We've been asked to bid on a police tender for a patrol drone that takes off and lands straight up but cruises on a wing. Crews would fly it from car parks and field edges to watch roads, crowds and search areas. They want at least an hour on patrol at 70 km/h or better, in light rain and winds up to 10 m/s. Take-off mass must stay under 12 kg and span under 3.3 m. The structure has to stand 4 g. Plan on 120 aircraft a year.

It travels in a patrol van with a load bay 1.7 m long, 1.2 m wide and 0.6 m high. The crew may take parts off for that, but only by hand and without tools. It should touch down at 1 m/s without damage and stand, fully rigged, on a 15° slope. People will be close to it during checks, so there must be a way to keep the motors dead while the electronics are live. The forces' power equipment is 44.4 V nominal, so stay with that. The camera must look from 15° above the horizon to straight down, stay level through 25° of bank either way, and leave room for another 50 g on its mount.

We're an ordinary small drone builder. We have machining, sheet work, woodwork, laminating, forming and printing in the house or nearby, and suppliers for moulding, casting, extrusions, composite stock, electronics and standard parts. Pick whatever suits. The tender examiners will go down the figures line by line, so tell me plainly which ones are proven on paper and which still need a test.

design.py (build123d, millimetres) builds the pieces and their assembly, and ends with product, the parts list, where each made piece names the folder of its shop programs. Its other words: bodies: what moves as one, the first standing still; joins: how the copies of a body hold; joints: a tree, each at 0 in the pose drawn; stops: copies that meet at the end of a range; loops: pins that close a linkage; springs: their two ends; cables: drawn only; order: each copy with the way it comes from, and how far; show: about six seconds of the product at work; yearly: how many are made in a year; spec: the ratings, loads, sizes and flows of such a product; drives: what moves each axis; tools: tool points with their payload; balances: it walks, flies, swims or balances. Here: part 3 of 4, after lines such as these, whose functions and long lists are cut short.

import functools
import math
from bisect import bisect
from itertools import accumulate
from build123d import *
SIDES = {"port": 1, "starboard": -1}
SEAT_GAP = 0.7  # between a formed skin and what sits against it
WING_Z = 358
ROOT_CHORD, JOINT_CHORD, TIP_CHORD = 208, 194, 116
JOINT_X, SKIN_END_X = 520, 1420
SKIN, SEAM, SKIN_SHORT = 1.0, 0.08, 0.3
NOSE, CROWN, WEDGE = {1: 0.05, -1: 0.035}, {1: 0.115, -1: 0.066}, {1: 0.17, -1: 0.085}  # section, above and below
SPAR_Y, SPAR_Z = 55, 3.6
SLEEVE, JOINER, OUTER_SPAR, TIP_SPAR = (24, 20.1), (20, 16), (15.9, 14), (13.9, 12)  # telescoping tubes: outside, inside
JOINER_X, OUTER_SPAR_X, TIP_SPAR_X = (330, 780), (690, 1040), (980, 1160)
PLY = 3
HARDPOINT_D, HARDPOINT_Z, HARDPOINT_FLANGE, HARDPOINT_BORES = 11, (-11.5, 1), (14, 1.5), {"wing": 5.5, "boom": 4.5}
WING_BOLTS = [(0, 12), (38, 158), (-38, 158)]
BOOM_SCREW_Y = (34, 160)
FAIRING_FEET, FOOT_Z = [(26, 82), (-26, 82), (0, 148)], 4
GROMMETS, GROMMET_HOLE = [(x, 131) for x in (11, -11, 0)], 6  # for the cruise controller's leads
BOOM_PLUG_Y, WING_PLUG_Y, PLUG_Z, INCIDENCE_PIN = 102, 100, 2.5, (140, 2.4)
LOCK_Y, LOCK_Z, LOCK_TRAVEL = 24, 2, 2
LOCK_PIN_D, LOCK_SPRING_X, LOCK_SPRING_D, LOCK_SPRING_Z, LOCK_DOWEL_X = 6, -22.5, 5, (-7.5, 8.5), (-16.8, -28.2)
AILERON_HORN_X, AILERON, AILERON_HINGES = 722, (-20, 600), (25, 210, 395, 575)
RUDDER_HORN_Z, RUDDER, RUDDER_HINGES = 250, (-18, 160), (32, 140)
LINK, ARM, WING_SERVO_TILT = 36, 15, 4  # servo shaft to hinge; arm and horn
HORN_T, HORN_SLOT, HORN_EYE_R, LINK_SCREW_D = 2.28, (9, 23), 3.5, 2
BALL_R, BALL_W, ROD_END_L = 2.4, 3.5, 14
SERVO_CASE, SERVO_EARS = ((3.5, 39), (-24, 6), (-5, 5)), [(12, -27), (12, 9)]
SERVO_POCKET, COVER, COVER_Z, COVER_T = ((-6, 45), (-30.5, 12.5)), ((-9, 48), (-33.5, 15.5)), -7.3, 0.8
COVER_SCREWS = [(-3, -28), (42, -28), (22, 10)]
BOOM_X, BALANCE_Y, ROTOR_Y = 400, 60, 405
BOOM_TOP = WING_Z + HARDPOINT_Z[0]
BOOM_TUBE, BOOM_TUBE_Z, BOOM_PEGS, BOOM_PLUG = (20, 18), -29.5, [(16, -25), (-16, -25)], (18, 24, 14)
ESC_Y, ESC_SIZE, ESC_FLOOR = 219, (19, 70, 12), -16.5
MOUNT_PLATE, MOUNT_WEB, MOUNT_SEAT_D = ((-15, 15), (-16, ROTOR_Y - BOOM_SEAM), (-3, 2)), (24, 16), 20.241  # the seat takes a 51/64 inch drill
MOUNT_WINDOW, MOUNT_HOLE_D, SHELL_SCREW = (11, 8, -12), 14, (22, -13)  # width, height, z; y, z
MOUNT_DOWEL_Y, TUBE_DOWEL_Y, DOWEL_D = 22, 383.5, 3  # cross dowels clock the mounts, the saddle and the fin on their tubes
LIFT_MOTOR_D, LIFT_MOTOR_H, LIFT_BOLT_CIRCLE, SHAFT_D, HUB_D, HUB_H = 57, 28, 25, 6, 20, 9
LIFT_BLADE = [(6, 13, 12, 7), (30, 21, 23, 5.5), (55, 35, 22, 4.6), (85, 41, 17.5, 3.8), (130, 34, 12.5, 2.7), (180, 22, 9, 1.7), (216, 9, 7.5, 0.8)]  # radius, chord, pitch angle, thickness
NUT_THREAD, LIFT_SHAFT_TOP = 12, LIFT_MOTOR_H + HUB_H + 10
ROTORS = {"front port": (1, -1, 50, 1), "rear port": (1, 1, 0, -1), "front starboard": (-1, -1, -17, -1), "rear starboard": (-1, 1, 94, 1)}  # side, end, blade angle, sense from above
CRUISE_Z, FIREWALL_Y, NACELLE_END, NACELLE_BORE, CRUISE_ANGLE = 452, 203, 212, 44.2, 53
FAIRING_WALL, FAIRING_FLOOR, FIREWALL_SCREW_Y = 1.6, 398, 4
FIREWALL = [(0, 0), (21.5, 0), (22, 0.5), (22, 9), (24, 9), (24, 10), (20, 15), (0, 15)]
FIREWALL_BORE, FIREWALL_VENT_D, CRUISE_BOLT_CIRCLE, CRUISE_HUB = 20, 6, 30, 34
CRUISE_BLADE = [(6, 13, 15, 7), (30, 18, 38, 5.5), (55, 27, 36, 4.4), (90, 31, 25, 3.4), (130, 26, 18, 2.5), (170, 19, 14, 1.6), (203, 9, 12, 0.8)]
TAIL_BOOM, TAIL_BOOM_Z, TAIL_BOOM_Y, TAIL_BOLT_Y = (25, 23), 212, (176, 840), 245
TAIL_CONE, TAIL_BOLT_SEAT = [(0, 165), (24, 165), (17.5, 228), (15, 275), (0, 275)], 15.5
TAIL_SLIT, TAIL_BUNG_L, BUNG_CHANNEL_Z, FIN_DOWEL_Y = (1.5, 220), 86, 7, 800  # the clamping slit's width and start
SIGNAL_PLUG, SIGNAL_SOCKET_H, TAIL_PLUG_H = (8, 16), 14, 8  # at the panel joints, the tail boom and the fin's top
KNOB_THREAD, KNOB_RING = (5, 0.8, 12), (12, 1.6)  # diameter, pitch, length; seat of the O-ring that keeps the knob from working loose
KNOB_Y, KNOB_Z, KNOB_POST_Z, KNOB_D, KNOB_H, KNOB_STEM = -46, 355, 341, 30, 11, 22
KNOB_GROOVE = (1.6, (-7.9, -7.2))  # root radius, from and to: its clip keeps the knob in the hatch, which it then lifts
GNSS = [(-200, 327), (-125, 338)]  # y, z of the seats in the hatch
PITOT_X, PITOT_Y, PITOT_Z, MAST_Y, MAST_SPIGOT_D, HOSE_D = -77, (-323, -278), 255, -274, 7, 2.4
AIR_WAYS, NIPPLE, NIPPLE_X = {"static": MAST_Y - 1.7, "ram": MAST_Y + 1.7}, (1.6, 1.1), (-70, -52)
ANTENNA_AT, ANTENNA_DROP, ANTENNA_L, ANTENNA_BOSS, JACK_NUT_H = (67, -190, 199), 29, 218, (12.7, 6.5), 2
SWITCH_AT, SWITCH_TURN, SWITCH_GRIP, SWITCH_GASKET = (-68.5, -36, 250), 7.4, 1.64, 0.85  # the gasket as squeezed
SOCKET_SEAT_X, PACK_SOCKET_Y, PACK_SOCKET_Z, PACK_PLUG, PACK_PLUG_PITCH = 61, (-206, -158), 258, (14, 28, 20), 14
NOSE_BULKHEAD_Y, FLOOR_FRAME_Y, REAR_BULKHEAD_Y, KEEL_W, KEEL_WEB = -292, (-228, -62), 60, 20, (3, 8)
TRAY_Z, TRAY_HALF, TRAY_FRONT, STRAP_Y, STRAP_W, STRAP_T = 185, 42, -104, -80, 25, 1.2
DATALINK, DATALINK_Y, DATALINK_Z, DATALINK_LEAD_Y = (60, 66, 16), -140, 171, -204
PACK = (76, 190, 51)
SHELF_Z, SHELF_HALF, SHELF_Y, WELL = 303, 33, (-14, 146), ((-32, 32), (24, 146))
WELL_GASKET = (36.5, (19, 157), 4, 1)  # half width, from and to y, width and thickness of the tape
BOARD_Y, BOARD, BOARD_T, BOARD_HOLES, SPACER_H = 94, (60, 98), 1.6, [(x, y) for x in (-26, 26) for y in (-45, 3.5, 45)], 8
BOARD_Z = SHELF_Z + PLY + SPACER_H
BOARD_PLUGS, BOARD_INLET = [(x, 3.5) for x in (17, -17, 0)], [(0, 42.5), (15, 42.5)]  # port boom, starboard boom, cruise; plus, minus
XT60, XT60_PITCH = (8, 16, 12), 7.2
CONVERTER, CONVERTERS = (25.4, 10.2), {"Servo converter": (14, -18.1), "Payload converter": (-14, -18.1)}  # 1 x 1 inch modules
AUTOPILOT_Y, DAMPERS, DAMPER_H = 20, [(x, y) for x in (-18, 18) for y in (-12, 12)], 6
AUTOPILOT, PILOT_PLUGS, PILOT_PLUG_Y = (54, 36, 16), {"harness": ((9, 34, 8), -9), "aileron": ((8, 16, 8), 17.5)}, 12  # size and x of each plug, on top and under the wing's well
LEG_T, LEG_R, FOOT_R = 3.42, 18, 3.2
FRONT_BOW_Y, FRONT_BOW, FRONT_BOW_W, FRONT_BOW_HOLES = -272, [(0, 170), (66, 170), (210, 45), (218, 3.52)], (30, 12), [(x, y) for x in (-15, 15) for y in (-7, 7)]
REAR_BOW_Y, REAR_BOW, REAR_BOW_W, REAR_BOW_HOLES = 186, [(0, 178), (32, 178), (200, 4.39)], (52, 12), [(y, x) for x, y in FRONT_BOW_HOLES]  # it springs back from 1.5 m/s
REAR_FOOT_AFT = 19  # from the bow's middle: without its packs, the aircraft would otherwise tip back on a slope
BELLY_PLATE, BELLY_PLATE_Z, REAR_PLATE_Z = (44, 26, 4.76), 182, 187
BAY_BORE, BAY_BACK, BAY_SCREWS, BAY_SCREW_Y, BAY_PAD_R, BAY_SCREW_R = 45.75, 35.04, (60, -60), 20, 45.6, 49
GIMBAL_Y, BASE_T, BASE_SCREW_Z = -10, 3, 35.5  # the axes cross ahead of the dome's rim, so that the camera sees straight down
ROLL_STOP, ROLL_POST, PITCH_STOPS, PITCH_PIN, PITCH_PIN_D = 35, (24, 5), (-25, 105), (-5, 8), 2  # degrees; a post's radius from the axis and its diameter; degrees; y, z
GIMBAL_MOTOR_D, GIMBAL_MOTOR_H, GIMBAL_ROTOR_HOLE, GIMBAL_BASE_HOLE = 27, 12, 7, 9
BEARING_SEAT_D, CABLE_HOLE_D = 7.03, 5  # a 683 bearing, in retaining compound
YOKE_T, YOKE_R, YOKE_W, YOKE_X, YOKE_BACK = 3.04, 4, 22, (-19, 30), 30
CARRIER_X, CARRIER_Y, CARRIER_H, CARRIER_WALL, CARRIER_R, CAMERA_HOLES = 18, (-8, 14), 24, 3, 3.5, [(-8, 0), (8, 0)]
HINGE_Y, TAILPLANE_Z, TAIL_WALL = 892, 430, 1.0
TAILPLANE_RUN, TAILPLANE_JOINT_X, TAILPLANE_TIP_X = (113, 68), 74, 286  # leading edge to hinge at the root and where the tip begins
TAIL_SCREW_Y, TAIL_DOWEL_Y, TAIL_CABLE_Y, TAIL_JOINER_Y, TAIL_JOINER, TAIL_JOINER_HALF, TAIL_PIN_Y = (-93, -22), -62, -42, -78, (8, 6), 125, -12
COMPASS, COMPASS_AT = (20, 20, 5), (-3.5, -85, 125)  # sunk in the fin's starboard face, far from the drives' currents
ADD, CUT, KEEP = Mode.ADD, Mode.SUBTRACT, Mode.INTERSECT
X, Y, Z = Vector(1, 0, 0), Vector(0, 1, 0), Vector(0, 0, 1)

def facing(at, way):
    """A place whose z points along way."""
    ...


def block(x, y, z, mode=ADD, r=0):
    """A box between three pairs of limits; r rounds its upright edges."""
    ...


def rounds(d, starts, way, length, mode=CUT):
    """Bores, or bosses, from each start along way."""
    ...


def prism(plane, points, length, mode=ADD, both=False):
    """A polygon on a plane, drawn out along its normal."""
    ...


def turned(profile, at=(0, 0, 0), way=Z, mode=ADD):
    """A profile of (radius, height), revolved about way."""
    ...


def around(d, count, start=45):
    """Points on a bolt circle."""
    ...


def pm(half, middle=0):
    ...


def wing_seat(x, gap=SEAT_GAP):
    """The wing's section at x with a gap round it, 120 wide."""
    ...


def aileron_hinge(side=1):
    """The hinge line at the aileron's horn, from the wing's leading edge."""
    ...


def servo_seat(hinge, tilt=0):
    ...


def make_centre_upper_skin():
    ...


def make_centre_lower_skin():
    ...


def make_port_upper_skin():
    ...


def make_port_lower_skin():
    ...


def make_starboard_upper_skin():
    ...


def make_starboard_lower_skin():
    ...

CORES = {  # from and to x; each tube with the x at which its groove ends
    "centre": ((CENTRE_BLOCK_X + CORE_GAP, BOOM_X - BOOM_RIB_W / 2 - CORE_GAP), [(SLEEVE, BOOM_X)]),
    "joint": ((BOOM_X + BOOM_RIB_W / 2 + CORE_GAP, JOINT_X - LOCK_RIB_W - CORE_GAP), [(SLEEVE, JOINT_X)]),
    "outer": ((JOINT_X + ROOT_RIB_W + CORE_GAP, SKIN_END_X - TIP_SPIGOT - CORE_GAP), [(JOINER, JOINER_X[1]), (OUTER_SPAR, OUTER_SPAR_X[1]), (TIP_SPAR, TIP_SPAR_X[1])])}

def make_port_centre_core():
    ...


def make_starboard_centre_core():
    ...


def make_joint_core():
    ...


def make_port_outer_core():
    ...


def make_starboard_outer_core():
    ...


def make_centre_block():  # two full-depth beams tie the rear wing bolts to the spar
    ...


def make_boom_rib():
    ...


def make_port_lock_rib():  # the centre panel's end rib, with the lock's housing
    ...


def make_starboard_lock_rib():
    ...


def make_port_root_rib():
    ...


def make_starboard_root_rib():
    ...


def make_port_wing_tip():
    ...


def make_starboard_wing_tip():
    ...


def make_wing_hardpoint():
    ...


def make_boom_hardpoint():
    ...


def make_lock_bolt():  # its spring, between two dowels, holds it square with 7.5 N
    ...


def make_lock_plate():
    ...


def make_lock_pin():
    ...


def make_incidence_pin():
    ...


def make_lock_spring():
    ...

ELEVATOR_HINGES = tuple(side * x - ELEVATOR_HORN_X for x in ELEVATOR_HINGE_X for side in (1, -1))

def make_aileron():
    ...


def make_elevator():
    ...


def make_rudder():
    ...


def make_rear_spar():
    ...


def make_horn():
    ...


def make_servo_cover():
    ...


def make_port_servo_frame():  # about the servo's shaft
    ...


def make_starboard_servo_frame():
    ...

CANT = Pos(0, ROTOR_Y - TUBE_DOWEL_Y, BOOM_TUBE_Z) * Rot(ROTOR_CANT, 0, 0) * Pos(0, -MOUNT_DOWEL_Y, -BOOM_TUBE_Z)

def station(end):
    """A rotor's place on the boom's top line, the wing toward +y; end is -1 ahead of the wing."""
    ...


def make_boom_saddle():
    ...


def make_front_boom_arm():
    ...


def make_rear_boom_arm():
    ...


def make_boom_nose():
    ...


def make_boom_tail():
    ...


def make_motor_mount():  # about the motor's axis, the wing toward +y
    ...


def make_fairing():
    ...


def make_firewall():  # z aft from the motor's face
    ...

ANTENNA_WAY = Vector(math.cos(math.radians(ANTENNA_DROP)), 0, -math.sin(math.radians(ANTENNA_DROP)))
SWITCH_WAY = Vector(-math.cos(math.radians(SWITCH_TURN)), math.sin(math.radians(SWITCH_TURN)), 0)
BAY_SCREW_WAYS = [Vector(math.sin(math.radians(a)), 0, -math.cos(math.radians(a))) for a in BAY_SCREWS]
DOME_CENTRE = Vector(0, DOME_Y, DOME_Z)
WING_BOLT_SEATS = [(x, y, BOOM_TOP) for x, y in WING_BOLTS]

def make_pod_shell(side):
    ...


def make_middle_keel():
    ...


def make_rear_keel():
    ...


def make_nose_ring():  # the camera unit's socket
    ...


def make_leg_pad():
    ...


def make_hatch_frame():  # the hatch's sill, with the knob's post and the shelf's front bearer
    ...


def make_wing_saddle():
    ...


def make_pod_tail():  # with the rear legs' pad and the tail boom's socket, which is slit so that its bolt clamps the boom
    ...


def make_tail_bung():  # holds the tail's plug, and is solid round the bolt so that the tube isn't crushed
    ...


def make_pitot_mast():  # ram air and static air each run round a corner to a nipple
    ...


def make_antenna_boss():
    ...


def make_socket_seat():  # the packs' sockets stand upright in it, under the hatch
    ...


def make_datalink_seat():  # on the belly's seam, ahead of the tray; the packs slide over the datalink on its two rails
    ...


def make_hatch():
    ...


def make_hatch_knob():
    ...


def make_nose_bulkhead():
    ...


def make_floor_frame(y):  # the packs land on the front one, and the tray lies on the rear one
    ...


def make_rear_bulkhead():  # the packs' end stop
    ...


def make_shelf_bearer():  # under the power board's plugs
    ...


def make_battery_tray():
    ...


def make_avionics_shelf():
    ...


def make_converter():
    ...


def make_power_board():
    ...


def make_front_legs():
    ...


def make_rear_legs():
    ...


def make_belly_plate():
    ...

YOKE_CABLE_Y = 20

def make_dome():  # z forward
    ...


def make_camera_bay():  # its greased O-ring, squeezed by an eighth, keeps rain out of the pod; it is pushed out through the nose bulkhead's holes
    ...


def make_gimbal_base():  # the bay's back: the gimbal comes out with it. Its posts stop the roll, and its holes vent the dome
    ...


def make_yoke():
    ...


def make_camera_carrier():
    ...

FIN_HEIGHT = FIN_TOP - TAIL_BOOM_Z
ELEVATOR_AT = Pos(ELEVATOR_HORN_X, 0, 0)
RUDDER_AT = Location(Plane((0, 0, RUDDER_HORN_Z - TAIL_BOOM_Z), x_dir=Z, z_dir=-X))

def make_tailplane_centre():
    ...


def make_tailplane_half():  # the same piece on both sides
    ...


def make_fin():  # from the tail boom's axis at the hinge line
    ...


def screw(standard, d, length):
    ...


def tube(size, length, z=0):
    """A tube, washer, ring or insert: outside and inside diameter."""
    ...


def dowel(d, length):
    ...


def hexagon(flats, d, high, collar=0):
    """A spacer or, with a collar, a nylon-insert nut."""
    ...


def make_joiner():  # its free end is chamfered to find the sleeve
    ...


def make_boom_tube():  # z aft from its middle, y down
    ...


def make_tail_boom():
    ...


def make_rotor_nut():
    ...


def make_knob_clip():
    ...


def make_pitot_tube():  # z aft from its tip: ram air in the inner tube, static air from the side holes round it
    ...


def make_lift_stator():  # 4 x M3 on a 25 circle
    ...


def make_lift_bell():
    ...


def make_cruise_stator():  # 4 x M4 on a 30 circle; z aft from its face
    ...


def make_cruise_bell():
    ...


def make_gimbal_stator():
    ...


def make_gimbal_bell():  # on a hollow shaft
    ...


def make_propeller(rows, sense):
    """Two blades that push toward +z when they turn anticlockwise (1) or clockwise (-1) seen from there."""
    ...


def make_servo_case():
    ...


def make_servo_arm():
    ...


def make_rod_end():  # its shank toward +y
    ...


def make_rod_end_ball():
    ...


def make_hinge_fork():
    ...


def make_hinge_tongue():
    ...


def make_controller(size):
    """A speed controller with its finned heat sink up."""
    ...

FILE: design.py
def make_unit(wide, long, high, r=2):
    """A cased module that stands on z = 0."""
    with BuildPart() as unit:
        block(pm(wide / 2), pm(long / 2), (0, high), r=r)
        chamfer(unit.edges().group_by(Axis.Z)[-1], min(1, r / 2))
    return unit.part


def make_battery():  # with a webbing loop on its front end, to draw and lift it by
    front = -PACK[1] / 2
    with BuildPart() as pack:
        block((-33, 1), (front - 18, front + 10), pm(10, PACK[2] / 2), r=8)
        block((-31.8, -0.2), (front - 16.8, front + 8), (0, PACK[2]), CUT, r=7)
        add(make_unit(*PACK, 4))
    return pack.part


def pilot_socket(name):
    return Location(Plane((PILOT_PLUGS[name][1], PILOT_PLUG_Y, AUTOPILOT[2]), x_dir=Y, z_dir=-Z))


def make_autopilot():
    with BuildPart() as pilot:
        add(make_unit(*AUTOPILOT, 3))
        for name, (size, _) in PILOT_PLUGS.items():
            prism(Plane(pilot_socket(name)), plug_nose(*size[:2], 0.1), 5.5, CUT)
    return pilot.part


def make_plug(wide, long, high):
    """A keyed plug: its body below z = 0, its nose above."""
    with BuildPart() as plug:
        block(pm(wide / 2), pm(long / 2), (-high, 0))
        prism(Plane.XY, plug_nose(wide, long, 0), 5)
    return plug.part


def make_socket(wide, long, high):
    with BuildPart() as socket:
        block(pm(wide / 2), pm(long / 2), (0, high))
        prism(Plane.XY, plug_nose(wide, long, 0.1), 5.5, CUT)
    return socket.part


def plug_nose(wide, long, play):
    x, y = wide / 2 - 1.3 + play, long / 2 - 1.3 + play
    return [(-x, -y), (x, -y), (x, y - 1.5), (x - 1.5, y), (1.5 - x, y), (-x, y - 1.5)]


def make_camera():
    back = CARRIER_Y[1] - CARRIER_WALL
    with BuildPart() as camera:
        block(pm(12.5), (-9, back), pm(12.5), r=3)
        turned([(0, 9), (8.5, 9), (8.5, 20), (10, 21), (10, 26), (8.5, 26), (7.5, 24.5), (0, 25.5)], way=-Y)
        rounds(2, [(x, back, z) for x, z in CAMERA_HOLES], -Y, 4)
    return camera.part


def make_strap(wide, high, crosses=None):
    """A closed loop; crosses: the height at which it lies over the other strap."""
    with BuildPart() as strap:
        with BuildSketch(Plane.XZ):
            with Locations((0, high / 2)):
                RectangleRounded(wide + 2 * STRAP_T, high + 2 * STRAP_T, STRAP_T)
                Rectangle(wide, high, mode=CUT)
            if crosses:
                with Locations((0, crosses)):
                    RectangleRounded(wide + 4 * STRAP_T, STRAP_W + 4 * STRAP_T, STRAP_T)
                    Rectangle(wide + 2 * STRAP_T, STRAP_W, mode=CUT)
                    Rectangle(wide, 2 * STRAP_W, mode=CUT)
        extrude(amount=STRAP_W / 2, both=True)
    return strap.part


def make_antenna():  # SMA, 1/4-36
    with BuildPart() as antenna:
        turned([(0, 7), (3.175, 7), (3.175, 0), (5.5, 0), (6.5, 2), (6.5, 35), (5.5, 45), (5, 110), (3, ANTENNA_L - 15), (2.5, ANTENNA_L - 1), (0, ANTENNA_L)])
    return antenna.part


def make_antenna_jack():
    with BuildPart() as jack:
        turned([(0, -12), (2.5, -12), (2.5, -9), (5, -9), (5, -ANTENNA_BOSS[1]), (3.175, -ANTENNA_BOSS[1]), (3.175, JACK_NUT_H + 6), (0, JACK_NUT_H + 6)])
    return jack.part


def make_arming_switch():
    with BuildPart() as switch:
        turned([(0, -14), (5, -14), (5, -9), (6, -8), (6, 0), (7.5, 0), (7, 1.5), (4.5, 1.5), (4.5, 3), (0, 3.5)])
    return switch.part


def make_foot():  # on the strip's end, z up the leg
    with BuildPart() as foot:
        rounds(2 * FOOT_R, [(0, -7.5, 0)], Y, 15, ADD)
        block(pm(FOOT_R), pm(7.5), (0, 8))
        block(pm(LEG_T / 2 + 0.05), pm(6.4), (0, 8), CUT)
    return foot.part


def o_ring(bore, cord):
    with BuildPart() as seal:
        Torus((bore + cord) / 2, cord / 2)
    return seal.part


def make_grommet():  # about the skin's middle plane
    neck, half = GROMMET_HOLE / 2 + 0.15, SKIN / 2
    with BuildPart() as grommet:
        turned([(1.5, -2), (4, -2), (4.5, -half), (neck, -half), (neck, half), (4.5, half), (4, 2), (1.5, 2)])
    return grommet.part


def make_well_gasket():  # laid round the saddle's well; the wing squeezes it by 30%
    half, (front, back), wide, thick = WELL_GASKET
    proud = (thick - SEAT_GAP) / 2
    with BuildPart() as gasket:
        with BuildSketch() as ring:
            with Locations((0, (front + back) / 2)):
                Rectangle(2 * half, back - front)
            fillet(ring.vertices().group_by(Axis.Y)[-1], 16)
            fillet(ring.vertices().group_by(Axis.Y)[0], 9)
            offset(amount=-wide, mode=CUT)
        extrude(amount=-20)
        add(wing_seat(0, SEAT_GAP + proud), mode=KEEP)
        add(wing_seat(0, -proud), mode=CUT)
    return gasket.part


def make_pushrod():
    with BuildPart() as rod:
        rounds(2, [(0, 0, 0)], -Z, 20, ADD)
    return rod.part


# Places

WING, DOME, TAILPLANE, FIN = Pos(0, 0, WING_Z), Pos(DOME_CENTRE), Pos(0, HINGE_Y, TAILPLANE_Z), Pos(0, HINGE_Y, TAIL_BOOM_Z)
BOARD_AT, CRUISE = Pos(0, BOARD_Y, BOARD_Z), Location(Plane((0, FIREWALL_Y, CRUISE_Z), x_dir=X, z_dir=Y))
BOOMS = [Pos(side * BOOM_X, BALANCE_Y, BOOM_TOP) for side in SIDES.values()]
STATIONS = [Pos(side * BOOM_X, BALANCE_Y, BOOM_TOP) * station(end) for side, end, _, _ in ROTORS.values()]
MOUNTS = [at * CANT for at in STATIONS]
MOTORS = [mount * Pos(0, 0, MOUNT_PLATE[2][1]) for mount in MOUNTS]
HUBS = [motor * Pos(0, 0, LIFT_MOTOR_H) * Rot(0, 0, angle - 90 - 90 * end) for motor, (_, end, angle, _) in zip(MOTORS, ROTORS.values())]
LOCKS = [WING * Pos(side * JOINT_X, LOCK_Y, LOCK_Z) * Rot(0, 0, 90 - 90 * side) for side in SIDES.values()]
WING_PLUGS = [Location(Plane((side * JOINT_X, WING_PLUG_Y, WING_Z + PLUG_Z), x_dir=Z, z_dir=-X * side)) for side in SIDES.values()]
BOOM_PLUGS = [Pos(side * BOOM_X, BOOM_PLUG_Y, BOOM_TOP) for side in SIDES.values()]
BOARD_SOCKETS = [BOARD_AT * Pos(x, y, BOARD_T + XT60[2]) * Rot(180, 0, 0) for x, y in BOARD_PLUGS]
PACK_SOCKETS = [Location(Plane((SOCKET_SEAT_X - PACK_PLUG[0] / 2, y, PACK_SOCKET_Z), x_dir=X, z_dir=-Z)) for y in PACK_SOCKET_Y]
GROMMET_SEATS = [WING * facing((x, y, SEAM + SKIN / 2 + WEDGE[1] * (ROOT_CHORD - SKIN - y)), (0, WEDGE[1], 1)) for x, y in GROMMETS]
TAIL_PLUGS = [Location(Plane((0, TAIL_BOOM_Y[0], TAIL_BOOM_Z), x_dir=Z, z_dir=-Y)), FIN * Pos(0, TAIL_CABLE_Y, FIN_HEIGHT) * Rot(0, 180, 0)]
RECEIVER_AT, AERIALS = (-3, 274), [(0, 203), (-52, 240)]  # x, z on the nose bulkhead
ROLL_MOTOR = DOME * Location(Plane((0, BAY_BACK, 0), x_dir=Z, z_dir=-Y))
GIMBAL = DOME * Pos(0, GIMBAL_Y, 0)
PITCH_MOTOR = GIMBAL * Location(Plane((YOKE_X[1], 0, 0), x_dir=Y, z_dir=-X))
PITCH_BEARING = GIMBAL * facing((YOKE_X[0], 0, 0), -X)
CABLE_BUSHES = [(X * YOKE_X[1], X), ((YOKE_X[1], YOKE_CABLE_Y, 0), X), (Y * YOKE_BACK, Y), (X * CARRIER_X, -X)]
PACK_Y, PACK_Z = REAR_BULKHEAD_Y - PACK[1] / 2, TRAY_Z + PLY
PILOT = Pos(0, AUTOPILOT_Y, SHELF_Z + PLY + DAMPER_H)
CRUISE_ESC, CRUISE_ESC_Y = (28, 56, 12), 92
on_bulkhead = lambda x, z: Location(Plane((x, NOSE_BULKHEAD_Y + PLY, z), x_dir=X, z_dir=Y))


class Flap:
    """A control surface's hinge line and the places of its servo and linkage, a parallelogram. hand: the side of the horn on which the servo's case lies."""

    def __init__(self, hinge, hinges, limit, fixed, hand=1, tilt=0, flipped=False):
        self.hinge, self.limit, self.fixed, self.hand = hinge, limit, fixed, hand
        self.surface = hinge * Rot(0, 180 * flipped, 0)
        self.hinges = [self.surface * Pos(x, 0, 0) for x in hinges]
        self.seat = servo_seat(hinge, tilt)
        shaft, over = self.seat * Rot(-tilt, 0, 0), Rot(0, 90 - 90 * hand, 0)
        self.case, self.cover = self.seat * over, self.seat * Pos(0, 0, COVER_Z - COVER_T / 2) * over
        self.arm = shaft * Rot(0, 0, 90 - 90 * hand)
        self.screws = [self.seat * facing((hand * x, y, -1), -Z) for x, y in SERVO_EARS]
        self.cover_screws = [self.seat * facing((hand * x, y, COVER_Z - COVER_T), -Z) for x, y in COVER_SCREWS]
        self.link_screws = [at * facing((-hand * (HORN_T / 2 + BALL_W), 0, -ARM), -X * hand) for at in (shaft, hinge)]
        self.rod_ends = [at * Pos(-hand * (HORN_T + BALL_W) / 2, 0, -ARM) * Rot(tilt, 0, turn) for at, turn in ((shaft, 0), (hinge, 180))]
        self.rod = self.rod_ends[0] * facing((0, LINK / 2 + 10, 0), Y)


FLAPS = {"port aileron": Flap(WING * aileron_hinge(1), AILERON_HINGES, 20, "port panel", -1, WING_SERVO_TILT),
         "starboard aileron": Flap(WING * aileron_hinge(-1), AILERON_HINGES, 20, "starboard panel", 1, WING_SERVO_TILT, True),
         "elevator": Flap(TAILPLANE * ELEVATOR_AT, ELEVATOR_HINGES, 20, "airframe"),
         "rudder": Flap(FIN * RUDDER_AT, RUDDER_HINGES, 25, "airframe")}


def point(place, *at):
    return (place * Pos(*at)).position


def way(place, *along):
    return point(place, *along) - place.position


def placed(piece, places):
    return [place * piece for place in places]


def feet(line, y):
    """The middles of a bow's two ends."""
    (x0, z0), (x1, z1) = line[-2:]
    lean = math.degrees(math.atan2(x1 - x0, z0 - z1))
    return [Pos(0, y, 0) * Rot(0, 0, turn) * Pos(x1, 0, z1) * Rot(0, -lean, 0) * Pos(-LEG_T / 2, 0, 0) for turn in (0, 180)]


def lengthwise(at):
    """A place whose z points aft."""
    return Location(Plane(at, x_dir=X, z_dir=Y))


def across(x, y=0, z=0):
    """A port and a starboard place."""
    return [Pos(side * x, y, z) for side in SIDES.values()]


def spanwise(x):
    """Tubes that run outboard from x on the spar's line."""
    return [WING * facing((side * x, SPAR_Y, SPAR_Z), X * side) for side in SIDES.values()]


FEET = feet(FRONT_BOW, FRONT_BOW_Y) + feet(REAR_BOW, REAR_BOW_Y + REAR_FOOT_AFT)

if __name__ == "__main__":
    flaps = list(FLAPS.values())
    hinge_places = [at for flap in flaps for at in flap.hinges]
    turning = lambda places, sense: [at for at, rotor in zip(places, ROTORS.values()) if rotor[3] == sense]
    boom_screws = [(side * BOOM_X, y) for side in SIDES.values() for y in BOOM_SCREW_Y]
    spacers = [(x, BOARD_Y + y) for x, y in BOARD_HOLES]
    bows = [(FRONT_BOW_Y, FRONT_BOW, FRONT_BOW_HOLES), (REAR_BOW_Y, REAR_BOW, REAR_BOW_HOLES)]
    bay_screws = lambda r: [DOME * facing(Y * BAY_SCREW_Y + out * r, out) for out in BAY_SCREW_WAYS]
    base_screws = lambda y: [DOME * facing((0, y, z), Y) for z in pm(BASE_SCREW_Z)]
    tail_seats = [facing((side * TAIL_BOLT_SEAT, TAIL_BOLT_Y, TAIL_BOOM_Z), X * side) for side in SIDES.values()]
    assembly = Compound(children=[
        make_pod_shell(1),  # Port shell-1
        make_pod_shell(-1),  # Starboard shell-1
        make_nose_ring(),  # Nose ring-1
        make_leg_pad(),  # Leg pad-1
        make_hatch_frame(),  # Hatch frame-1
        make_wing_saddle(),  # Wing saddle-1
        make_pod_tail(),  # Pod tail-1

        make_pitot_mast(),  # Pitot mast-1
        make_antenna_boss(),  # Antenna boss-1
        make_socket_seat(),  # Socket seat-1
        make_datalink_seat(),  # Datalink seat-1
        make_middle_keel(),  # Middle keel-1
        make_rear_keel(),  # Rear keel-1
        WING * make_well_gasket(),  # Well gasket-1
        make_hatch(),  # Hatch-1
        Pos(0, KNOB_Y, KNOB_Z - KNOB_RING[1] / 2) * o_ring(8, 2),  # Knob ring-1
        Pos(0, KNOB_Y, KNOB_Z) * make_hatch_knob(),  # Hatch knob-1
        Pos(0, KNOB_Y, KNOB_Z + KNOB_GROOVE[1][0] + 0.05) * Rot(0, 0, 90) * make_knob_clip(),  # Knob clip-1
        Pos(0, KNOB_Y, KNOB_POST_Z) * tube((6, 5), 9, -9),  # Hatch insert-1
        Pos(0, NOSE_BULKHEAD_Y, 0) * make_nose_bulkhead(),  # Nose bulkhead-1
        Pos(0, FLOOR_FRAME_Y[0], 0) * make_floor_frame(FLOOR_FRAME_Y[0]),  # Front floor frame-1
        Pos(0, FLOOR_FRAME_Y[1], 0) * make_floor_frame(FLOOR_FRAME_Y[1]),  # Rear floor frame-1
        Pos(0, REAR_BULKHEAD_Y, 0) * make_rear_bulkhead(),  # Rear bulkhead-1
        make_shelf_bearer(),  # Shelf bearer-1
        Pos(0, 0, TRAY_Z) * make_battery_tray(),  # Battery tray-1
        Pos(0, 0, SHELF_Z) * make_avionics_shelf(),  # Avionics shelf-1
        *placed(make_battery(), [Pos(0, PACK_Y, PACK_Z + k * PACK[2]) for k in range(2)]),  # Battery
        Pos(0, REAR_BULKHEAD_Y + PLY, PACK_Z + PACK[2]) * Rot(90, 0, 0) * make_strap(PACK[0], PACK[1] + PLY),  # Long strap-1
        Pos(0, STRAP_Y, TRAY_Z) * make_strap(PACK[0], PLY + 2 * PACK[2], PLY + PACK[2]),  # Cross strap-1
        *placed(make_socket(*PACK_PLUG), PACK_SOCKETS),  # Pack socket
        *placed(make_plug(*PACK_PLUG), PACK_SOCKETS),  # Pack plug
        BOARD_AT * make_power_board(),  # Power board-1
        *placed(make_socket(*XT60), BOARD_SOCKETS),  # Board socket
        BOARD_AT * Pos(*CONVERTERS["Servo converter"], BOARD_T) * make_converter(),  # Servo converter-1
        BOARD_AT * Pos(*CONVERTERS["Payload converter"], BOARD_T) * make_converter(),  # Payload converter-1
        *placed(make_plug(*XT60[:2], 8), BOARD_SOCKETS),  # Board plug
        *placed(hexagon(5.5, 3, SPACER_H), [Pos(x, y, SHELF_Z + PLY) for x, y in spacers]),  # Board spacer
        *placed(screw("ISO7045", 3, 6), [facing((x, y, z), up) for z, up in ((SHELF_Z, -Z), (BOARD_Z + BOARD_T, Z)) for x, y in spacers]),  # Board screw
        PILOT * make_autopilot(),  # Autopilot-1
        PILOT * pilot_socket("harness") * make_plug(*PILOT_PLUGS["harness"][0]),  # Harness plug-1
        PILOT * pilot_socket("aileron") * make_plug(*PILOT_PLUGS["aileron"][0]),  # Aileron plug-1
        *placed(tube((8, 2), DAMPER_H), [Pos(x, AUTOPILOT_Y + y, SHELF_Z + PLY) for x, y in DAMPERS]),  # Damper
        *placed(make_unit(32, 32, 9, 5), [facing((0, y, z), -Z) for y, z in GNSS]),  # Satellite receiver
        Pos(0, DATALINK_Y, DATALINK_Z) * make_unit(*DATALINK),  # Datalink-1
        on_bulkhead(*RECEIVER_AT) * make_unit(32, 22, 7),  # Control receiver-1
        *placed(make_unit(40, 8, 1, 0.5), [on_bulkhead(*at) * Rot(0, 0, 90 * k) for k, at in enumerate(AERIALS)]),  # Receiver aerial
        on_bulkhead(29, 262) * make_unit(30, 30, 7),  # Gimbal controller-1
        on_bulkhead(-32, 258) * make_unit(24, 20, 5),  # Airspeed sensor-1
        facing((PITOT_X, PITOT_Y[0], PITOT_Z), Y) * make_pitot_tube(),  # Pitot tube-1
        *placed(tube(NIPPLE, NIPPLE_X[1] - NIPPLE_X[0]), [facing((NIPPLE_X[0], y, PITOT_Z), X) for y in AIR_WAYS.values()]),  # Hose nipple
        facing(ANTENNA_AT, ANTENNA_WAY) * make_antenna_jack(),  # Antenna jack-1
        facing(ANTENNA_AT, ANTENNA_WAY) * hexagon(8, 6.35, JACK_NUT_H),  # Jack nut-1
        facing(ANTENNA_AT, ANTENNA_WAY) * Pos(0, 0, JACK_NUT_H) * make_antenna(),  # Antenna-1
        facing(SWITCH_AT, SWITCH_WAY) * tube((15, 12), 1, (SWITCH_GASKET - 1) / 2),  # Switch gasket-1
        facing(SWITCH_AT, SWITCH_WAY) * Pos(0, 0, SWITCH_GASKET) * make_arming_switch(),  # Arming switch-1
        facing(Vector(SWITCH_AT) - SWITCH_WAY * SWITCH_GRIP, -SWITCH_WAY) * hexagon(14, 12, 3),  # Switch nut-1
        Pos(0, FRONT_BOW_Y, 0) * make_front_legs(),  # Front legs-1
        Pos(0, REAR_BOW_Y, 0) * make_rear_legs(),  # Rear legs-1
        *placed(make_belly_plate(), [Pos(0, FRONT_BOW_Y, BELLY_PLATE_Z), Pos(0, REAR_BOW_Y, REAR_PLATE_Z) * Rot(0, 0, 90)]),  # Belly plate
        *placed(screw("ISO7380", 4, 20), [facing((x, at + y, line[0][1] - LEG_T), -Z) for at, line, holes in bows for x, y in holes]),  # Leg screw
        *placed(make_foot(), FEET),  # Foot

        DOME * facing((0, 0, 0), -Y) * make_dome(),  # Dome-1
        DOME * make_camera_bay(),  # Camera bay-1
        DOME * make_gimbal_base(),  # Gimbal base-1
        DOME * facing((0, 11.85, 0), Y) * o_ring(88, 2),  # Bay seal-1
        *placed(tube((4, 3), 4, -4), bay_screws(BAY_PAD_R) + base_screws(BAY_BACK)),  # Bay insert
        *placed(tube((7, 3.2), 0.5), bay_screws(BAY_SCREW_R)),  # Sealing washer
        *placed(screw("ISO7380", 3, 8), bay_screws(BAY_SCREW_R + 0.5) + base_screws(BAY_BACK + BASE_T)),  # Bay screw
        *placed(make_gimbal_stator(), [ROLL_MOTOR, PITCH_MOTOR]),  # Gimbal stator
        *placed(make_gimbal_bell(), [ROLL_MOTOR * Rot(0, 0, 90), PITCH_MOTOR]),  # Gimbal bell
        *placed(screw("ISO7045", 2, 6), [motor * facing((x, 0, -wall), -Z) for motor, wall in ((ROLL_MOTOR, 3), (PITCH_MOTOR, YOKE_T)) for x in pm(GIMBAL_BASE_HOLE)]),  # Gimbal base screw
        *placed(screw("ISO7045", 2, 6), [GIMBAL * facing(at + Z * z, head) for at, head in ((Y * YOKE_BACK, -Y), (X * (CARRIER_X - CARRIER_WALL), -X)) for z in pm(GIMBAL_ROTOR_HOLE)]),  # Gimbal bell screw
        GIMBAL * make_yoke(),  # Yoke-1
        PITCH_BEARING * tube((7, 4.6), 3),  # Pitch bearing outer ring-1
        PITCH_BEARING * tube((4.3, 3), 3),  # Pitch bearing inner ring-1
        *placed(tube((4.3, 3.1), 1), [PITCH_BEARING * Pos(0, 0, z) for z in (-1, 3)]),  # Pitch shim
        PITCH_BEARING * Pos(0, 0, 4) * screw("ISO4762", 3, 8),  # Pitch axle-1
        *placed(tube((CABLE_HOLE_D + 0.3, 3.6), 3), [GIMBAL * facing(*at) for at in CABLE_BUSHES]),  # Cable bush
        GIMBAL * make_camera_carrier(),  # Camera carrier-1
        GIMBAL * facing((CARRIER_WALL - CARRIER_X, *PITCH_PIN), -X) * dowel(PITCH_PIN_D, 8),  # Pitch stop pin-1
        GIMBAL * make_camera(),  # Camera-1
        *placed(screw("ISO7045", 2, 6), [GIMBAL * facing((x, CARRIER_Y[1], z), Y) for x, z in CAMERA_HOLES]),  # Camera screw

        WING * make_centre_upper_skin(),  # Centre upper skin-1
        *placed(make_grommet(), GROMMET_SEATS),  # Wing grommet
        WING * make_centre_lower_skin(),  # Centre lower skin-1
        WING * facing((0.5 - JOINT_X, SPAR_Y, SPAR_Z), X) * tube(SLEEVE, 2 * JOINT_X - 1),  # Centre spar-1
        WING * make_centre_block(),  # Centre block-1
        WING * make_port_centre_core(),  # Port centre core-1
        WING * make_starboard_centre_core(),  # Starboard centre core-1
        *placed(make_joint_core(), [WING, WING * Pos(-sum(CORES["joint"][0]), 0, 0)]),  # Joint core
        *placed(make_boom_rib(), across(BOOM_X, 0, WING_Z)),  # Boom rib
        WING * Pos(JOINT_X, 0, 0) * make_port_lock_rib(),  # Port lock rib-1
        WING * Pos(-JOINT_X, 0, 0) * make_starboard_lock_rib(),  # Starboard lock rib-1
        *placed(make_lock_bolt(), LOCKS),  # Lock bolt
        *placed(make_lock_plate(), LOCKS),  # Lock plate
        *placed(make_lock_spring(), [lock * Pos(LOCK_SPRING_X, 0, LOCK_SPRING_Z[0]) for lock in LOCKS]),  # Lock spring
        *placed(dowel(2, 24), [lock * facing((x, -12, 0), Y) for lock in LOCKS for x in LOCK_DOWEL_X]),  # Lock dowel
        *placed(make_socket(*SIGNAL_PLUG, SIGNAL_SOCKET_H), WING_PLUGS),  # Panel socket
        *placed(make_socket(*BOOM_PLUG[:2], 19.5), BOOM_PLUGS),  # Boom socket
        *placed(make_wing_hardpoint(), [Pos(at) for at in WING_BOLT_SEATS]),  # Wing hardpoint
        *placed(tube((6, 5), 9, -9), [Pos(at) for at in WING_BOLT_SEATS]),  # Wing insert
        *placed(screw("ISO4762", 5, 20), [WING * Pos(x, y, HARDPOINT_Z[1]) for x, y in WING_BOLTS]),  # Wing bolt
        *placed(make_boom_hardpoint(), [Pos(x, y, BOOM_TOP) for x, y in boom_screws]),  # Boom hardpoint
        *placed(tube((5, 4), 8, -8), [Pos(x, y, BOOM_TOP) for x, y in boom_screws]),  # Boom insert
        *placed(screw("ISO4762", 4, 20), [WING * Pos(x, y, HARDPOINT_Z[1]) for x, y in boom_screws]),  # Boom screw

        WING * make_port_upper_skin(),  # Port upper skin-1
        WING * make_port_lower_skin(),  # Port lower skin-1
        WING * make_starboard_upper_skin(),  # Starboard upper skin-1
        WING * make_starboard_lower_skin(),  # Starboard lower skin-1
        WING * Pos(JOINT_X, 0, 0) * make_port_root_rib(),  # Port root rib-1
        WING * Pos(-JOINT_X, 0, 0) * make_starboard_root_rib(),  # Starboard root rib-1
        WING * Pos(SKIN_END_X, 0, 0) * make_port_wing_tip(),  # Port wing tip-1
        WING * Pos(-SKIN_END_X, 0, 0) * make_starboard_wing_tip(),  # Starboard wing tip-1
        flaps[0].seat * make_port_servo_frame(),  # Port servo frame-1
        flaps[1].seat * make_starboard_servo_frame(),  # Starboard servo frame-1
        *placed(make_joiner(), spanwise(JOINER_X[0])),  # Joiner
        *placed(tube(OUTER_SPAR, OUTER_SPAR_X[1] - OUTER_SPAR_X[0]), spanwise(OUTER_SPAR_X[0])),  # Outer spar
        *placed(tube(TIP_SPAR, TIP_SPAR_X[1] - TIP_SPAR_X[0]), spanwise(TIP_SPAR_X[0])),  # Tip spar
        WING * make_port_outer_core(),  # Port outer core-1
        WING * make_starboard_outer_core(),  # Starboard outer core-1
        *placed(make_rear_spar(), [flap.surface for flap in flaps[:2]]),  # Rear spar
        *placed(make_lock_pin(), [lock * facing((0, 0, 0), X) for lock in LOCKS]),  # Lock pin
        *placed(make_incidence_pin(), [WING * facing((side * JOINT_X, *INCIDENCE_PIN), X * side) for side in SIDES.values()]),  # Incidence pin
        *placed(make_plug(*SIGNAL_PLUG, SIGNAL_SOCKET_H), WING_PLUGS),  # Panel plug

        *placed(make_aileron(), [flap.surface for flap in flaps[:2]]),  # Aileron
        flaps[2].surface * make_elevator(),  # Elevator-1
        flaps[3].surface * make_rudder(),  # Rudder-1
        *placed(make_hinge_fork(), hinge_places),  # Hinge fork
        *placed(make_hinge_tongue(), hinge_places),  # Hinge tongue
        *placed(make_horn(), [flap.hinge for flap in flaps]),  # Horn
        *placed(make_servo_case(), [flap.case for flap in flaps]),  # Servo case
        *placed(make_servo_arm(), [flap.arm for flap in flaps]),  # Servo arm
        *placed(screw("TAPPING", 2.2, 6.5), [at for flap in flaps for at in flap.screws]),  # Servo screw
        *placed(make_servo_cover(), [flap.cover for flap in flaps]),  # Servo cover
        *placed(screw("TAPPING", 2.2, 6.5), [at for flap in flaps for at in flap.cover_screws]),  # Cover screw
        *placed(screw("ISO7045", 2, 6), [at for flap in flaps for at in flap.link_screws]),  # Link screw
        *placed(make_rod_end_ball(), [at for flap in flaps for at in flap.rod_ends]),  # Rod end ball
        *placed(make_rod_end(), [at for flap in flaps for at in flap.rod_ends]),  # Rod end
        *placed(make_pushrod(), [flap.rod for flap in flaps]),  # Pushrod
        *placed(hexagon(4, 2, 1.6), [at * facing((0, ROD_END_L, 0), Y) for flap in flaps for at in flap.rod_ends]),  # Lock nut

        *placed(make_boom_saddle(), BOOMS),  # Boom saddle
        *placed(make_front_boom_arm(), BOOMS),  # Front boom arm
        *placed(make_rear_boom_arm(), BOOMS),  # Rear boom arm
        *placed(make_boom_nose(), BOOMS),  # Boom nose
        *placed(make_boom_tail(), BOOMS),  # Boom tail
        *placed(make_boom_tube(), [boom * lengthwise(Z * BOOM_TUBE_Z) for boom in BOOMS]),  # Boom tube
        *placed(dowel(DOWEL_D, 30), [boom * Pos(0, BOOM_SCREW_Y[0] - BALANCE_Y, BOOM_TUBE_Z - 15) for boom in BOOMS]),  # Saddle dowel
        *placed(dowel(DOWEL_D, MOUNT_WEB[0]), [mount * facing((-MOUNT_WEB[0] / 2, MOUNT_DOWEL_Y, BOOM_TUBE_Z), X) for mount in MOUNTS]),  # Mount dowel
        *placed(make_plug(*BOOM_PLUG), BOOM_PLUGS),  # Boom plug
        *placed(make_controller(ESC_SIZE), [at * Pos(0, ROTOR_Y - ESC_Y, ESC_FLOOR) for at in STATIONS]),  # Lift controller
        *placed(make_motor_mount(), MOUNTS),  # Motor mount
        *placed(screw("ISO7380", 3, 10), [mount * facing((side * 16.5, *SHELL_SCREW), X * side) for mount in MOUNTS for side in SIDES.values()]),  # Shell screw
        *placed(make_lift_stator(), MOTORS),  # Lift stator
        *placed(make_lift_bell(), MOTORS),  # Lift bell
        *placed(screw("ISO4762", 3, 10), [mount * facing((x, y, MOUNT_PLATE[2][0]), -Z) for mount in MOUNTS for x, y in around(LIFT_BOLT_CIRCLE, 4)]),  # Lift motor screw
        *placed(make_propeller(LIFT_BLADE, 1), turning(HUBS, 1)),  # Anticlockwise rotor
        *placed(make_propeller(LIFT_BLADE, -1), turning(HUBS, -1)),  # Clockwise rotor
        *placed(make_rotor_nut(), [hub * Pos(0, 0, HUB_H) for hub in HUBS]),  # Rotor nut

        make_fairing(),  # Fairing-1
        *placed(tube((5, 4), 8, -8), [WING * facing((x, y, FOOT_Z), -Z) for x, y in FAIRING_FEET]),  # Fairing insert
        *placed(screw("ISO4762", 4, 12), [WING * facing((x, y, FOOT_Z - 5), -Z) for x, y in FAIRING_FEET]),  # Fairing screw
        Pos(0, CRUISE_ESC_Y, FAIRING_FLOOR) * Rot(0, 180, 0) * make_controller(CRUISE_ESC),  # Cruise controller-1
        CRUISE * make_firewall(),  # Firewall-1
        *placed(screw("ISO7380", 3, 8), [CRUISE * facing((side * 23.8, 0, FIREWALL_SCREW_Y), X * side) for side in SIDES.values()]),  # Firewall screw
        CRUISE * make_cruise_stator(),  # Cruise stator-1
        CRUISE * make_cruise_bell(),  # Cruise bell-1
        *placed(screw("ISO7380", 4, 20), [CRUISE * Pos(x, y, FIREWALL[-1][1]) for x, y in around(CRUISE_BOLT_CIRCLE, 4)]),  # Cruise motor screw
        CRUISE * Pos(0, 0, CRUISE_HUB + HUB_H) * Rot(180, 0, CRUISE_ANGLE) * make_propeller(CRUISE_BLADE, 1),  # Cruise propeller-1
        CRUISE * Pos(0, 0, CRUISE_HUB + HUB_H) * tube((12, 6.4), 1.6),  # Propeller washer-1
        CRUISE * Pos(0, 0, CRUISE_HUB + HUB_H + 1.6) * hexagon(10, 6, 5.2, 1.8),  # Propeller nut-1

        lengthwise((0, TAIL_BOOM_Y[0], TAIL_BOOM_Z)) * make_tail_boom(),  # Tail boom-1
        *placed(tube((9, 4.3), 0.8), tail_seats),  # Tail boom washer
        tail_seats[0] * Pos(0, 0, 0.8) * screw("ISO7380", 4, 40),  # Tail boom bolt-1
        tail_seats[1] * Pos(0, 0, 0.8) * hexagon(7, 4, 3.2, 1.8),  # Tail boom nut-1
        lengthwise((0, TAIL_BOOM_Y[0], TAIL_BOOM_Z)) * make_tail_bung(),  # Tail bung-1
        *placed(make_socket(*SIGNAL_PLUG, SIGNAL_SOCKET_H), TAIL_PLUGS),  # Tail socket
        *placed(make_plug(*SIGNAL_PLUG, TAIL_PLUG_H), TAIL_PLUGS),  # Tail plug
        FIN * make_fin(),  # Fin-1
        facing((-14, FIN_DOWEL_Y, TAIL_BOOM_Z), X) * dowel(DOWEL_D, 28),  # Tail boom dowel-1
        FIN * Location(Plane(COMPASS_AT, x_dir=Y, z_dir=-X)) * make_unit(*COMPASS),  # Compass-1
        *placed(tube((5, 4), 8, -8), [FIN * Pos(0, y, FIN_HEIGHT) for y in TAIL_SCREW_Y]),  # Fin insert
        FIN * Pos(0, TAIL_DOWEL_Y, FIN_HEIGHT - 7) * dowel(3, 12),  # Fin dowel-1
        TAILPLANE * make_tailplane_centre(),  # Tailplane centre-1
        *placed(make_tailplane_half(), [TAILPLANE, TAILPLANE * Rot(0, 180, 0)]),  # Tailplane half
        TAILPLANE * facing((-TAIL_JOINER_HALF, TAIL_JOINER_Y, 0), X) * tube(TAIL_JOINER, 2 * TAIL_JOINER_HALF),  # Tailplane joiner-1
        *placed(dowel(3, 16), [TAILPLANE * facing((side * (TAILPLANE_JOINT_X - 8), TAIL_PIN_Y, 0), X * side) for side in SIDES.values()]),  # Tailplane pin
        *placed(screw("ISO7380", 4, 20), [TAILPLANE * Pos(0, y, 3) for y in TAIL_SCREW_Y]),  # Tailplane screw
    ])


# The product's lists

BLUE, PLYWOOD = "#2f7fc4 paint", "plywood"
ALUMINIUM, CARBON = "aluminium 6061-T6", "carbon fibre"


def copies(name, *numbers):
    return [f"{name}-{n}" for n in numbers or (1,)]


def share(name, k, count):
    """The k-th group of count copies."""
    return copies(name, *range(k * count + 1, (k + 1) * count + 1))


def made(material, finish, *names, **more):
    return {name: {"folder": name.lower().replace(" ", "_").replace("-", "_"), "material": material, "finish": finish, **more} for name in names}


def unit(what, finish, grams, material="plastic", **more):
    return {"bought": what, "finish": finish, "material": material, "grams": grams, **more}


def standard(what, *names, finish="blackened steel"):
    return {name: {"bought": what, "finish": finish} for name in names}


def thread(male, d, pitch, start, end, **more):
    return {"male": male, "d": d, "pitch": pitch, "from": list(start), "to": list(end), **more}


def handed(k):
    """The bell, blades and nut of the k-th rotor."""
    sense = "Anticlockwise" if list(ROTORS.values())[k][3] > 0 else "Clockwise"
    return [f"Lift bell-{k + 1}", f"{sense} rotor-{k // 2 + 1}", f"Rotor nut-{k + 1}"]


LIFT_MOTOR = "brushless outrunner motor 5212, 190 rpm/V, 44 V 1000 W, 12 slots 14 poles, two shielded ball bearings, knurled propeller seat, M6 shaft, leads at the base's rim"
CRUISE_MOTOR = "brushless outrunner motor 4250, 160 rpm/V, 44 V 1000 W, two shielded ball bearings, knurled propeller seat"
GIMBAL_MOTOR = "brushless gimbal motor 2204, 12 V 5 W, hollow shaft, ball bearings, magnetic encoder"
SERVO = "thin wing servo 30 x 10 x 35.5, 5 V 4 W running, 2 A and 0.8 N m at stall, metal gears 300:1, potentiometer, plug-in lead"
ROD_END = "ball link M2, nylon shank, brass ball"
CONTROLLER = "brushless speed controller 14S 60 V 40 A, sensorless, with opto-coupled input, brake and heat sink, potted"
HINGE = "pinned nylon hinge point 3 x 24"

pieces = {
    **made("ABS", BLUE, *(f"{panel} {side} skin" for panel in ("Centre", "Port", "Starboard") for side in ("upper", "lower")), "Port shell", "Starboard shell", "Servo cover"),
    **made("PA12", BLUE, "Wing saddle", "Pod tail", "Leg pad", "Pitot mast", "Hatch", "Fairing", "Boom saddle", "Front boom arm", "Rear boom arm", "Boom nose", "Boom tail",
           "Port wing tip", "Starboard wing tip", "Fin", "Tailplane centre", "Tailplane half", "Lock bolt"),
    **made("PA12", "grey plastic", "Hatch frame", "Socket seat", "Datalink seat", "Middle keel", "Rear keel", "Shelf bearer", "Tail bung", "Centre block", "Boom rib", *(f"{side} {name}" for side in ("Port", "Starboard") for name in ("lock rib", "root rib", "servo frame"))),
    **made("PA12", "black plastic", "Nose ring", "Antenna boss", "Camera bay", "Gimbal base"),
    **made("foam", "white plastic", "Joint core", *(f"{side} {panel} core" for side in ("Port", "Starboard") for panel in ("centre", "outer"))),
    **made(PLYWOOD, PLYWOOD, "Nose bulkhead", "Front floor frame", "Rear floor frame", "Rear bulkhead", "Battery tray", "Avionics shelf"),
    **made("cedar", BLUE, "Aileron", "Elevator", "Rudder"),
    **made("spruce", "spruce", "Rear spar"),
    **made("PC", "clear", "Dome"),
    **made("aluminium 7075-T6", "black", "Front legs", "Rear legs"),
    **made(ALUMINIUM, "black", "Horn", threads=[thread(False, LINK_SCREW_D, 0.4, *((x, 0, -ARM) for x in pm(HORN_T / 2)))]),
    **made(ALUMINIUM, "black", "Motor mount", threads=[thread(False, 3, 0.5, (x, *SHELL_SCREW), (x / 2.2, *SHELL_SCREW)) for x in pm(MOUNT_WEB[0] / 2)]),
    **made(ALUMINIUM, "black", "Camera carrier"),
    **made("aluminium 5052-H32", "black", "Yoke"),
    **made(ALUMINIUM, "dark grey", "Hatch knob"),
    **made(ALUMINIUM, "aluminium", "Firewall", "Wing hardpoint", "Boom hardpoint", "Belly plate"),
    **made("stainless steel 303", "stainless steel", "Lock pin", "Incidence pin"),
    **made("stainless steel 304", "stainless steel", "Lock plate", "Lock spring"),
    **made("FR4", "green", "Power board"),
    # The tubes' maker also cuts, chamfers and drills them; the tail boom is painted with the airframe
    "Centre spar": unit("carbon tube 24 x 20.1 x 1039, two thirds of its plies at 45 degrees", "black", 217, CARBON),
    "Joiner": unit("carbon tube 20 x 16 x 450", "black", 79, CARBON),
    "Outer spar": unit("carbon tube 15.9 x 14 x 350", "black", 24, CARBON),
    "Tip spar": unit("carbon tube 13.9 x 12 x 180", "black", 11, CARBON),
    "Boom tube": unit("carbon tube 20 x 18 x 782, cross drilled in one jig", "black", 72, CARBON),
    "Tail boom": unit("carbon tube 25 x 23 x 664, cross drilled in one jig", BLUE, 78, CARBON),
    "Tailplane joiner": unit("carbon tube 8 x 6 x 250", "black", 9, CARBON),
    "Lift stator": unit(LIFT_MOTOR, "black paint", 135, "aluminium", threads=[thread(False, 3, 0.5, (x, y, 0), (x, y, 6)) for x, y in around(LIFT_BOLT_CIRCLE, 4)]),
    "Lift bell": unit(LIFT_MOTOR, "black paint", 85, "aluminium", threads=[thread(True, SHAFT_D, 1, (0, 0, LIFT_SHAFT_TOP), (0, 0, LIFT_MOTOR_H + HUB_H - 2))]),
    "Rotor nut": unit("flanged propeller cap nut M6 with nylon locking insert, 10 across flats", "black paint", 3.5, "aluminium", threads=[thread(False, SHAFT_D, 1, (0, 0, 0), (0, 0, NUT_THREAD))]),
    "Cruise stator": unit(CRUISE_MOTOR, "black paint", 130, "aluminium", threads=[thread(False, 4, 0.7, (x, y, 0), (x, y, -6.5)) for x, y in around(CRUISE_BOLT_CIRCLE, 4)]),
    "Cruise bell": unit(CRUISE_MOTOR, "dark grey paint", 100, "aluminium", threads=[thread(True, SHAFT_D, 1, (0, 0, CRUISE_HUB + HUB_H + 11), (0, 0, CRUISE_HUB + HUB_H - 2))]),
    "Gimbal stator": unit(GIMBAL_MOTOR, "black paint", 14, "aluminium", threads=[thread(False, 2, 0.4, (x, 0, 0), (x, 0, 3.5)) for x in pm(GIMBAL_BASE_HOLE)]),
    "Gimbal bell": unit(GIMBAL_MOTOR, "black paint", 10, "aluminium", threads=[thread(False, 2, 0.4, (0, y, GIMBAL_MOTOR_H), (0, y, GIMBAL_MOTOR_H - 3.5)) for y in pm(GIMBAL_ROTOR_HOLE)]),
    "Anticlockwise rotor": unit("two-blade propeller 17 x 7, anticlockwise", "#b4b4ac plastic", 44, "PA6-GF30"),
    "Clockwise rotor": unit("two-blade propeller 17 x 7, clockwise", "#b4b4ac plastic", 44, "PA6-GF30"),
    "Cruise propeller": unit("two-blade propeller 16 x 10", "#6e6e66 plastic", 38, "PA6-GF30"),
    "Lift controller": unit(CONTROLLER, "dark grey paint", 36, "aluminium"),
    "Cruise controller": unit(CONTROLLER + ", short case", "dark grey paint", 44, "aluminium"),
    "Servo case": unit(SERVO, "aluminium", 26, "aluminium"),
    "Servo arm": unit(SERVO, "aluminium", 1.5, "aluminium", threads=[thread(False, LINK_SCREW_D, 0.4, *((x, 0, -ARM) for x in pm(HORN_T / 2)))]),
    "Rod end": unit(ROD_END, "black plastic", 0.15, "PA6", threads=[thread(False, 2, 0.4, (0, ROD_END_L, 0), (0, ROD_END_L - 7, 0))]),
    "Rod end ball": unit(ROD_END, "brass", 0.33, "brass"),
    "Hinge fork": unit(HINGE, "white plastic", 0.1, "PA6"),
    "Hinge tongue": unit(HINGE, "white plastic", 0.1, "PA6"),
    "Battery": unit("semi-solid lithium-ion battery 6S 22.2 V 16 Ah, 10C peak, with 150 A fuse, protection, thermistor, balance lead and carrying loop", "dark grey plastic", 1500),
    "Long strap": unit("hook-and-loop strap 25 x 700", "black fabric", 14, "fabric"),
    "Cross strap": unit("hook-and-loop strap 25 x 500", "black fabric", 10, "fabric"),
    "Pack socket": unit("two-pole socket with shrouded pins, 70 A, 150 A for a minute", "black plastic", 12, "PA6"),
    "Pack plug": unit("two-pole anti-spark plug with sleeved contacts, 70 A, 150 A for a minute", "black plastic", 13, "PA6"),
    "Servo converter": unit("DC-DC converter module with solder pins, 18 to 75 V in, 5 V 8 A out", "aluminium", 17, "aluminium"),
    "Payload converter": unit("DC-DC converter module with solder pins, 18 to 75 V in, 12 V 2.5 A out", "aluminium", 17, "aluminium"),
    "Board socket": unit("XT60 board socket, 60 A", "yellow plastic", 4, "PA6"),
    "Board plug": unit("XT60 plug, 60 A", "yellow plastic", 3, "PA6"),
    "Boom socket": unit("blind-mate socket, 2 x 60 A and 4 signal poles", "yellow plastic", 10, "PA6"),
    "Boom plug": unit("blind-mate plug, 2 x 60 A and 4 signal poles", "yellow plastic", 9, "PA6"),
    "Panel socket": unit("keyed socket, 3 poles at 2.54, 5 A", "green plastic", 2, "PA6"),
    "Panel plug": unit("keyed plug, 3 poles at 2.54, 5 A", "green plastic", 2, "PA6"),
    "Tail socket": unit("keyed socket, 2 x 5 poles at 2.54, 3 A", "green plastic", 2, "PA6"),
    "Tail plug": unit("keyed plug, 2 x 5 poles at 2.54, 3 A", "green plastic", 1.5, "PA6"),
    "Aileron plug": unit("keyed plug, 2 x 3 poles at 2.54, 3 A", "green plastic", 1.5, "PA6"),
    "Harness plug": unit("keyed micro-D plug, 51 poles, 3 A", "grey plastic", 5, "PA6"),

    "Board spacer": unit("hexagon spacer M3 x 8, tapped through", "aluminium", 0.4, "aluminium", threads=[thread(False, 3, 0.5, (0, 0, 0), (0, 0, SPACER_H))]),
    "Autopilot": unit("autopilot 5 V 2.5 W, two supply inputs, two inertial units, barometer, memory card, 14 servo outputs", "black plastic", 42),
    "Damper": unit("self-adhesive silicone damper 8 x 6", "blue rubber", 0.3, "silicone"),
    "Satellite receiver": unit("GNSS receiver module, 5 V 0.4 W", "black plastic", 18),
    "Compass": unit("potted three-axis compass module, CAN, 5 V 0.1 W", BLUE, 3),
    "Datalink": unit("video and telemetry datalink radio, 12 V 7 W", "aluminium", 85, "aluminium"),
    "Control receiver": unit("radio control receiver 2.4 GHz, 5 V 0.3 W", "black plastic", 8),
    "Gimbal controller": unit("two-axis gimbal controller module, 12 V 2 W", "black plastic", 10),
    "Airspeed sensor": unit("differential pressure sensor module, 5 V 0.05 W", "black plastic", 4),
    "Pitot tube": unit("pitot-static tube 4 x 50", BLUE, 1, "aluminium"),
    "Hose nipple": unit("brass tube 1.6 x 1.1 x 18", "brass", 0.16, "brass"),
    "Antenna": unit("whip antenna 900 MHz, SMA", "black plastic", 24, threads=[thread(False, 6.35, 0.706, (0, 0, 0), (0, 0, 7))]),
    "Antenna jack": unit("SMA bulkhead jack", "brass", 4, "brass", threads=[thread(True, 6.35, 0.706, (0, 0, JACK_NUT_H + 6), (0, 0, -4))]),
    "Jack nut": unit("thin nut 1/4-36", "brass", 0.4, "brass", threads=[thread(False, 6.35, 0.706, (0, 0, 0), (0, 0, JACK_NUT_H))]),
    "Arming switch": unit("latching arming switch with lamp, 12 mm, 5 V 1 A", "red plastic", 3, threads=[thread(True, 12, 0.75, (0, 0, -8), (0, 0, 0))]),
    "Switch gasket": unit("sealing washer 12 x 15 x 1", "black rubber", 0.07, "rubber EPDM"),
    "Switch nut": unit("panel nut M12 x 0.75", "black plastic", 0.2, "PA6", threads=[thread(False, 12, 0.75, (0, 0, 0), (0, 0, 3))]),
    "Camera": unit("camera module with lens and inertial sensor, 12 V 3 W", "black plastic", 45, threads=[thread(False, 2, 0.4, (x, CARRIER_Y[1] - CARRIER_WALL, z), (x, CARRIER_Y[1] - CARRIER_WALL - 4, z)) for x, z in CAMERA_HOLES]),
    "Cable bush": unit("silicone grommet sleeve 5.3 x 3.6 x 3", "black rubber", 0.04, "silicone"),
    "Wing grommet": unit("rubber grommet, bore 3, for a 6 hole in 1 sheet", "black rubber", 0.2, "rubber EPDM"),
    "Well gasket": unit("self-adhesive closed-cell foam tape, 4 wide, 1 thick", "black rubber", 0.25, "foam"),
    "Foot": unit("rubber end cap for 12 x 3.4 strip", "black rubber", 1, "rubber"),
    "Receiver aerial": unit("flat dipole aerial 2.4 GHz, self-adhesive", "black plastic", 0.5),
    "Pitch shim": unit("shim ring 3.1 x 4.3 x 1", "stainless steel", 0.055, "stainless steel"),
    **standard("BEARING 683", "Pitch bearing outer ring", "Pitch bearing inner ring", finish="steel"),
    **standard("ORING 88x2", "Bay seal", finish="black rubber"),
    **standard("ORING 8x2", "Knob ring", finish="black rubber"),
    **standard("NYLON M3", "Sealing washer", finish="white plastic"),
    **standard("DIN6799 3.2", "Knob clip", finish="stainless steel"),
    **standard("INSERT M3x4", "Bay insert", finish="brass"),
    **standard("INSERT M5x9", "Hatch insert", "Wing insert", finish="brass"),
    **standard("INSERT M4x8", "Boom insert", "Fairing insert", "Fin insert", finish="brass"),
    # Screws into metal take medium threadlocker; wing, boom, tailplane and bay screws, which come out in the field, have a nylon patch. Both are left out
    **standard("ISO4762 M5x20", "Wing bolt"),
    **standard("ISO4762 M4x20", "Boom screw"),
    **standard("ISO4762 M4x12", "Fairing screw"),
    **standard("ISO4762 M3x10", "Lift motor screw"),
    **standard("ISO4762 M3x8", "Pitch axle"),
    **standard("ISO7380 M4x40", "Tail boom bolt", finish="stainless steel"),
    **standard("ISO7380 M4x20", "Leg screw", "Cruise motor screw", "Tailplane screw", finish="stainless steel"),
    **standard("ISO7380 M3x10", "Shell screw", finish="stainless steel"),
    **standard("ISO7380 M3x8", "Firewall screw", "Bay screw", finish="stainless steel"),
    **standard("ISO7045 M3x6", "Board screw", finish="stainless steel"),
    **standard("ISO7045 M2x6", "Gimbal base screw", "Gimbal bell screw", "Camera screw", "Link screw"),
    **standard("TAPPING 2.2x6.5", "Servo screw", "Cover screw", finish="stainless steel"),
    **standard("ISO7040 M6", "Propeller nut", finish="stainless steel"),
    **standard("ISO10511 M4", "Tail boom nut", finish="stainless steel"),
    **standard("ISO4032 M2", "Lock nut", finish="stainless steel"),
    **standard("ISO7089 M6", "Propeller washer", finish="stainless steel"),
    **standard("ISO7089 M4", "Tail boom washer", finish="stainless steel"),
    **standard("ROD M2x20", "Pushrod", finish="stainless steel"),
    **standard("ISO2338 3x30", "Saddle dowel", finish="stainless steel"),
    **standard("ISO2338 3x28", "Tail boom dowel", finish="stainless steel"),
    **standard("ISO2338 3x24", "Mount dowel", finish="stainless steel"),
    **standard("ISO2338 3x16", "Tailplane pin", finish="stainless steel"),
    **standard("ISO2338 3x12", "Fin dowel", finish="stainless steel"),
    **standard("ISO2338 2x24", "Lock dowel", finish="stainless steel"),
    **standard("ISO2338 2x8", "Pitch stop pin", finish="stainless steel"),
}

bodies, joins, joints, loops, drives, stops, springs, cables, order = {"airframe": []}, [], [], [], [], [], [], [], []


def join(how, host, *guests):
    joins.extend([guest, host, how] for guest in guests)


TAPED = "glue"  # foam or hook-and-loop tape, which peels off when the unit is changed
HEAT_SET = "press"  # a knurled insert, melted in
PLUGGED = "press"  # held by its sprung contacts
STRAPPED = "tie"  # a hook-and-loop strap, drawn tight


def put(names, start=None, travel=30, **more):
    step = {"put": [names] if isinstance(names, str) else names, **more}
    return step if start is None else {**step, "from": list(start), "travel": travel}


def group(name, *steps):
    order.append({"group": name, "steps": list(steps)})
    return f"@{name}"


def hinge(name, on, moves, at, axis, **more):
    joints.append({"name": name, "type": "hinge", "on": on, "moves": moves, "at": list(at), "axis": list(axis), **more})
